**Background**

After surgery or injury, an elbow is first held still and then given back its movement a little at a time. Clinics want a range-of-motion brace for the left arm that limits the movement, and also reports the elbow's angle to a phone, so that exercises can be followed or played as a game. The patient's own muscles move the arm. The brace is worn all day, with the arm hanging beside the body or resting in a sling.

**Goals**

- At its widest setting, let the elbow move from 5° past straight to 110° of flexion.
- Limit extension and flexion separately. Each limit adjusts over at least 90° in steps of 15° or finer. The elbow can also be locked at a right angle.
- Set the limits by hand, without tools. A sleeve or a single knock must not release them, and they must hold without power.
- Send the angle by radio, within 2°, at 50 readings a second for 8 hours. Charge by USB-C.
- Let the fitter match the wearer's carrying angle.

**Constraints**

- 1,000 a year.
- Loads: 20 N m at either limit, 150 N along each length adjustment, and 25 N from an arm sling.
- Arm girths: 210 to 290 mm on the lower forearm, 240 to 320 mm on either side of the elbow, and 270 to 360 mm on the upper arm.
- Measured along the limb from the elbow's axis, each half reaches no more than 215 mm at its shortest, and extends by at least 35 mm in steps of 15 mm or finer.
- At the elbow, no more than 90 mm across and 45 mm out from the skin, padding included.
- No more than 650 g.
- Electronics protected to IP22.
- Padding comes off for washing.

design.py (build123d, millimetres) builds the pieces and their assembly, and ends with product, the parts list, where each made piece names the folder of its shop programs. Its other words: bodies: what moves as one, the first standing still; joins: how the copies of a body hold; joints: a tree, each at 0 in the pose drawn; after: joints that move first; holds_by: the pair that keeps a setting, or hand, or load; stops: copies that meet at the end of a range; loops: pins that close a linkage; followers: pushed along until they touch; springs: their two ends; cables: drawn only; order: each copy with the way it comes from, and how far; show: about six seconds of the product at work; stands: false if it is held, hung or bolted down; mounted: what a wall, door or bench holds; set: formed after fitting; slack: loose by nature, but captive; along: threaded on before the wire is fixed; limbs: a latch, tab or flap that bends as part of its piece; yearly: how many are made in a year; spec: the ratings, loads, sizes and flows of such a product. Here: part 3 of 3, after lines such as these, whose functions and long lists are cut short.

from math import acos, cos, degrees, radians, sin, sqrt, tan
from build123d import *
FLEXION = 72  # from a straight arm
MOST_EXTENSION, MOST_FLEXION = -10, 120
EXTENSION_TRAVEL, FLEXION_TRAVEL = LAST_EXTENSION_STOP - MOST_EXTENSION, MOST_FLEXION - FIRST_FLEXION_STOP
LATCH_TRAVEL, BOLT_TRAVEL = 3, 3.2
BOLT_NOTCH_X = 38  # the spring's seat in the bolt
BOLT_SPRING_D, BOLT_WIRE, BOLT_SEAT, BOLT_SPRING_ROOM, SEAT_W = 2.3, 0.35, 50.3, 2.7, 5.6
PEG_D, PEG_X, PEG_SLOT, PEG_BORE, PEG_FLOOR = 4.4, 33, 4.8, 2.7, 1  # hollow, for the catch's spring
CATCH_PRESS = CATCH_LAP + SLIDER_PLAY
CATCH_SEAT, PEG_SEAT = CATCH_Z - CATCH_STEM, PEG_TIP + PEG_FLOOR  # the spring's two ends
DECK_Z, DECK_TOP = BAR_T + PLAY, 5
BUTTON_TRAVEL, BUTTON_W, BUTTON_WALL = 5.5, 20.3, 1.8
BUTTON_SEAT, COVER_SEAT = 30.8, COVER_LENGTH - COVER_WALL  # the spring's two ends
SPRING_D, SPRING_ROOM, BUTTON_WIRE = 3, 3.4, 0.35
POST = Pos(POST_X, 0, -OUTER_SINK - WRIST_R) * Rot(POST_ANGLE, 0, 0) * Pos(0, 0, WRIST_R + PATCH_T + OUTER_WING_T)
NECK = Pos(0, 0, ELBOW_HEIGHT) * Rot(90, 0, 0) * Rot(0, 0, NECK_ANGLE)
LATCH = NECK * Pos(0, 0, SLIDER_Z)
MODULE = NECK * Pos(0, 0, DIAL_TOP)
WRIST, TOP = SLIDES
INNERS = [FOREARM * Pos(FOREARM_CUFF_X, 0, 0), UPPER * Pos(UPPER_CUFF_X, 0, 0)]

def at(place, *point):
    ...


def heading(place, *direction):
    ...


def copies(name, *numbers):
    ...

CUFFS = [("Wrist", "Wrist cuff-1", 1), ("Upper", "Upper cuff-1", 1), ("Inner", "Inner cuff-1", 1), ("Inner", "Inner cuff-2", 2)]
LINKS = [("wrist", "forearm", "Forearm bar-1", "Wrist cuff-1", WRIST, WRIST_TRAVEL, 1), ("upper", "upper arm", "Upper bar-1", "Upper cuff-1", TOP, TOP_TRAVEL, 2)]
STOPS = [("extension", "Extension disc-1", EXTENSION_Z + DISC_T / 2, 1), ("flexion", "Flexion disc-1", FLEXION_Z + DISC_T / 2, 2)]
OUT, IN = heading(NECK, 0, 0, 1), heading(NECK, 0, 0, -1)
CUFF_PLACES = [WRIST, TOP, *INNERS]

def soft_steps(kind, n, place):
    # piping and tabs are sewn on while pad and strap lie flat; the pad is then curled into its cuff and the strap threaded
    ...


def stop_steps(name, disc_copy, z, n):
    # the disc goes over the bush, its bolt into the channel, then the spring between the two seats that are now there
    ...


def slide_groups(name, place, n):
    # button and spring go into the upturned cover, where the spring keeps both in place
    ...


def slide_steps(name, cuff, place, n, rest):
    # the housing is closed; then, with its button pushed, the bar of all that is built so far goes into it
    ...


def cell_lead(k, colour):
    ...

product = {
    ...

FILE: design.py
    "stops": [
        {"joint": "elbow", "at": MOST_EXTENSION - FLEXION, "between": ["Stop pin-1", "Extension disc-1"]},
        {"joint": "elbow", "at": MOST_FLEXION - FLEXION, "between": ["Stop pin-1", "Flexion disc-1"]},
        {"joint": "latch", "at": 0, "between": ["Latch slider-1", "Dial-1"]},
        {"joint": "latch", "at": LATCH_TRAVEL, "between": ["Latch slider-1", "Hinge frame-1"]},
        {"joint": "catch", "at": 0, "between": ["Latch catch-1", "Hinge frame-1"]},
        {"joint": "catch", "at": CATCH_PRESS, "between": ["Latch catch-1", "Latch slider-1"]},
        *[{"joint": "extension stop", "at": end, "between": ["Extension disc-1", "Hinge frame-1"]} for end in (0, EXTENSION_TRAVEL)],
        *[{"joint": "flexion stop", "at": end, "between": ["Flexion disc-1", "Hinge frame-1"]} for end in (0, FLEXION_TRAVEL)],
        *[stop for name, link, bar, cuff, place, travel, n in LINKS for stop in (
            {"joint": f"{name} slide", "at": travel[0], "between": [cuff, bar]},
            {"joint": f"{name} slide", "at": travel[1], "between": [cuff, f"End screw-{n}"]},
            {"joint": f"{name} button", "at": 0, "between": [f"Length button-{n}", f"Slide cover-{n}"]},
            {"joint": f"{name} button", "at": BUTTON_TRAVEL, "between": [f"Length button-{n}", f"Slide cover-{n}"]})],
    ],
    "springs": [
        *[{"copy": f"Bolt spring-{n}", "from": [f"{name} bolt", at(NECK, BOLT_NOTCH_X, 0, z)], "to": ["upper arm", at(NECK, BOLT_SEAT, 0, z)]} for name, _, z, n in STOPS],
        {"copy": "Catch spring-1", "from": ["latch", at(LATCH, PEG_X, 0, PEG_SEAT)], "to": ["catch", at(LATCH, PEG_X, 0, CATCH_SEAT)]},
        *[{"copy": f"Button spring-{n}", "from": [f"{name} button", at(place, BUTTON_SEAT, 0, DECK_TOP + SPRING_D / 2 + 0.1)],
           "to": [f"{name} housing", at(place, COVER_SEAT, 0, DECK_TOP + SPRING_D / 2 + 0.1)]} for name, _, _, _, place, _, n in LINKS],
    ],
    # Rails: USB-C 5 V -> charger U1, 96 mA -> resettable fuse F1, 350 mA -> cell 3.7 V, 150 mAh; cell -> F1 -> regulator U2, 3.3 V, 16 mA.
    # The power key SW1 switches U2 on; the controller holds it on, and lets go after a long press.
    # The angle chip U4 talks I2C to the radio controller U3, which also drives the LED D1. There is no motor, brake or stop button.
    # The cell's three leads (plus, minus, thermistor) end in the keyed socket BT1; nothing crosses a joint.
    "cables": [cell_lead(-1, "red"), cell_lead(0, "black"), cell_lead(1, "yellow")],
    "order": [
        {"group": "spacer", "steps": [{"put": ["Neck spacer-1"]}, {"put": copies("Dowel", 1, 2), "from": OUT, "travel": 20}]},
        {"group": "forearm bar", "steps": [{"put": ["Forearm bar-1"]}, {"put": ["Stop pin-1"], "from": OUT, "travel": 15}]},
        {"group": "hinge", "steps": [  # stacked face down, on the bush, the pivot and two dowels
            {"put": ["Dial-1"]},
            {"put": copies("Standoff", 1, 2, 3), "from": IN, "travel": 15},
            {"put": ["Bush-1"], "from": OUT, "travel": 15},
            {"put": ["Pivot-1"], "from": OUT, "travel": 25},
            {"put": ["@spacer"], "from": IN, "travel": 20},
            *[step for stop in reversed(STOPS) for step in stop_steps(*stop)],
            {"put": ["@forearm bar"], "from": IN, "travel": 25},
            {"put": ["Upper bar-1"], "from": IN, "travel": 20},
            {"put": ["Thrust washer-1"], "from": IN, "travel": 15},  # it lies in the grease on the bar until the collar centres it
            {"put": ["Back plate-1"], "from": IN, "travel": 15},
            {"put": ["Pivot collar-1"], "from": IN, "travel": 15},
            {"put": ["Pivot screw-1"], "from": IN, "travel": 20},
            {"put": copies("Neck rivet", 1, 2, 3), "from": OUT, "travel": 25},
            {"put": ["Latch slider-1"], "from": OUT, "travel": 20},
            {"put": ["Catch spring-1"], "from": OUT, "travel": 20},
            {"put": ["Latch catch-1"], "from": OUT, "travel": 15},
            {"put": ["Hinge frame-1"], "from": OUT, "travel": 30},
            {"put": ["Neck cup-1"], "from": OUT, "travel": 15},
            {"put": ["Neck screw-1"], "from": OUT, "travel": 20},
            {"put": ["Stop knob-1"], "from": OUT, "travel": 15},
            {"put": ["Stop knob-2"], "from": OUT, "travel": 15},
            *[step for n, place in enumerate(INNERS, 1) for step in (
                {"put": [f"Inner cuff-{n}"], "from": heading(place, 0, 0, 1), "travel": 55},
                {"put": copies("Cuff rivet", 2 * n - 1, 2 * n), "from": heading(place, 0, 0, 1), "travel": 15})]]},
        *[group for name, _, _, _, place, _, n in LINKS for group in slide_groups(name, place, n)],
        {"group": "hinge and wrist", "steps": [
            *slide_steps("wrist", "Wrist cuff-1", WRIST, 1, "@hinge"),
            {"put": ["Badge-1"], "from": OUT, "travel": 15},
            {"put": ["Sling post-1", "Sling ring-1"], "from": heading(WRIST * POST, 0, 0, 1), "travel": 20},
            {"put": ["Post screw-1"], "from": heading(WRIST * POST, 0, 0, -1), "travel": 15}]},
        *slide_steps("upper", "Upper cuff-1", TOP, 2, "@hinge and wrist"),
        {"put": ["Magnet-1"], "from": OUT, "travel": 15},
        {"put": ["Module base-1"], "from": OUT, "travel": 20},
        {"put": copies("Base washer", 1, 2, 3), "from": OUT, "travel": 15},
        {"put": copies("Base screw", 1, 2, 3), "from": OUT, "travel": 15},
        {"put": ["Sensor board-1"], "from": OUT, "travel": 20},
        {"put": copies("Board screw", 1, 2, 3), "from": OUT, "travel": 15},
        {"put": ["Cell tape-1"], "from": OUT, "travel": 15},
        {"put": ["Cell-1"], "from": OUT, "travel": 15},
        {"group": "cap", "steps": [
            {"put": ["Module cap-1"]},
            {"put": ["Light pipe-1"], "from": OUT, "travel": 20},
            {"put": ["Port cover-1"], "from": heading(MODULE, 0, -1, 0), "travel": 15}]},
        {"put": ["@cap"], "from": OUT, "travel": 30},
        {"put": ["Hinge patch-1"], "from": IN, "travel": 15},
        {"put": ["Hinge pad-1"], "from": IN, "travel": 20},
        *[step for (kind, _, n), place in zip(CUFFS, CUFF_PLACES) for step in soft_steps(kind, n, place)],
    ],
    "show": [
        *[{"move": {f"{name} button": push, f"{name} slide": out}, "seconds": seconds} for name in ("wrist", "upper")
          for push, out, seconds in ((BUTTON_TRAVEL, 0, 0.2), (BUTTON_TRAVEL, 30, 0.4), (0, 30, 0.2))],
        {"light": True, "seconds": 0.3},
        {"move": {"elbow": MOST_EXTENSION - FLEXION}, "seconds": 1.1},
        {"move": {"elbow": MOST_FLEXION - FLEXION}, "seconds": 1.2},
        {"move": {"elbow": 0}, "seconds": 0.5},
        {"move": {"catch": CATCH_PRESS}, "seconds": 0.15},
        {"move": {"latch": LATCH_TRAVEL}, "seconds": 0.2},
        {"move": {"extension stop": 40}, "seconds": 0.4},
        {"move": {"flexion stop": 20}, "seconds": 0.3},
        {"move": {"latch": 0}, "seconds": 0.2},
        {"move": {"catch": 0}, "seconds": 0.15},
        {"move": {"elbow": 30 - FLEXION}, "seconds": 0.8},
        {"move": {"elbow": 100 - FLEXION}, "seconds": 0.8},
    ],
    # There are no drives: the wearer moves the elbow, and the brace limits, locks and measures it.
    "stands": False,
    "mounted": ["Upper bar-1"],  # it is worn, not bolted: the upper arm holds this bar through two cuffs, and the forearm the other
    "spec": {
        "grams": 480,
        "volts": 3.7, "watts": 0.06, "run_hours": 8, "ip": 22,
        # the 20 N m are carried by stop pin, disc and latch bolt, and only at a stop; the pivot passes no torque
        "loads": [{"joint": "elbow", "newton_metres": 20}, {"joint": "wrist slide", "newtons": 150}, {"joint": "upper slide", "newtons": 150},
                  {"on": "Sling post-1", "newtons": 25, "way": [0, 0, 1]}],
    },
}
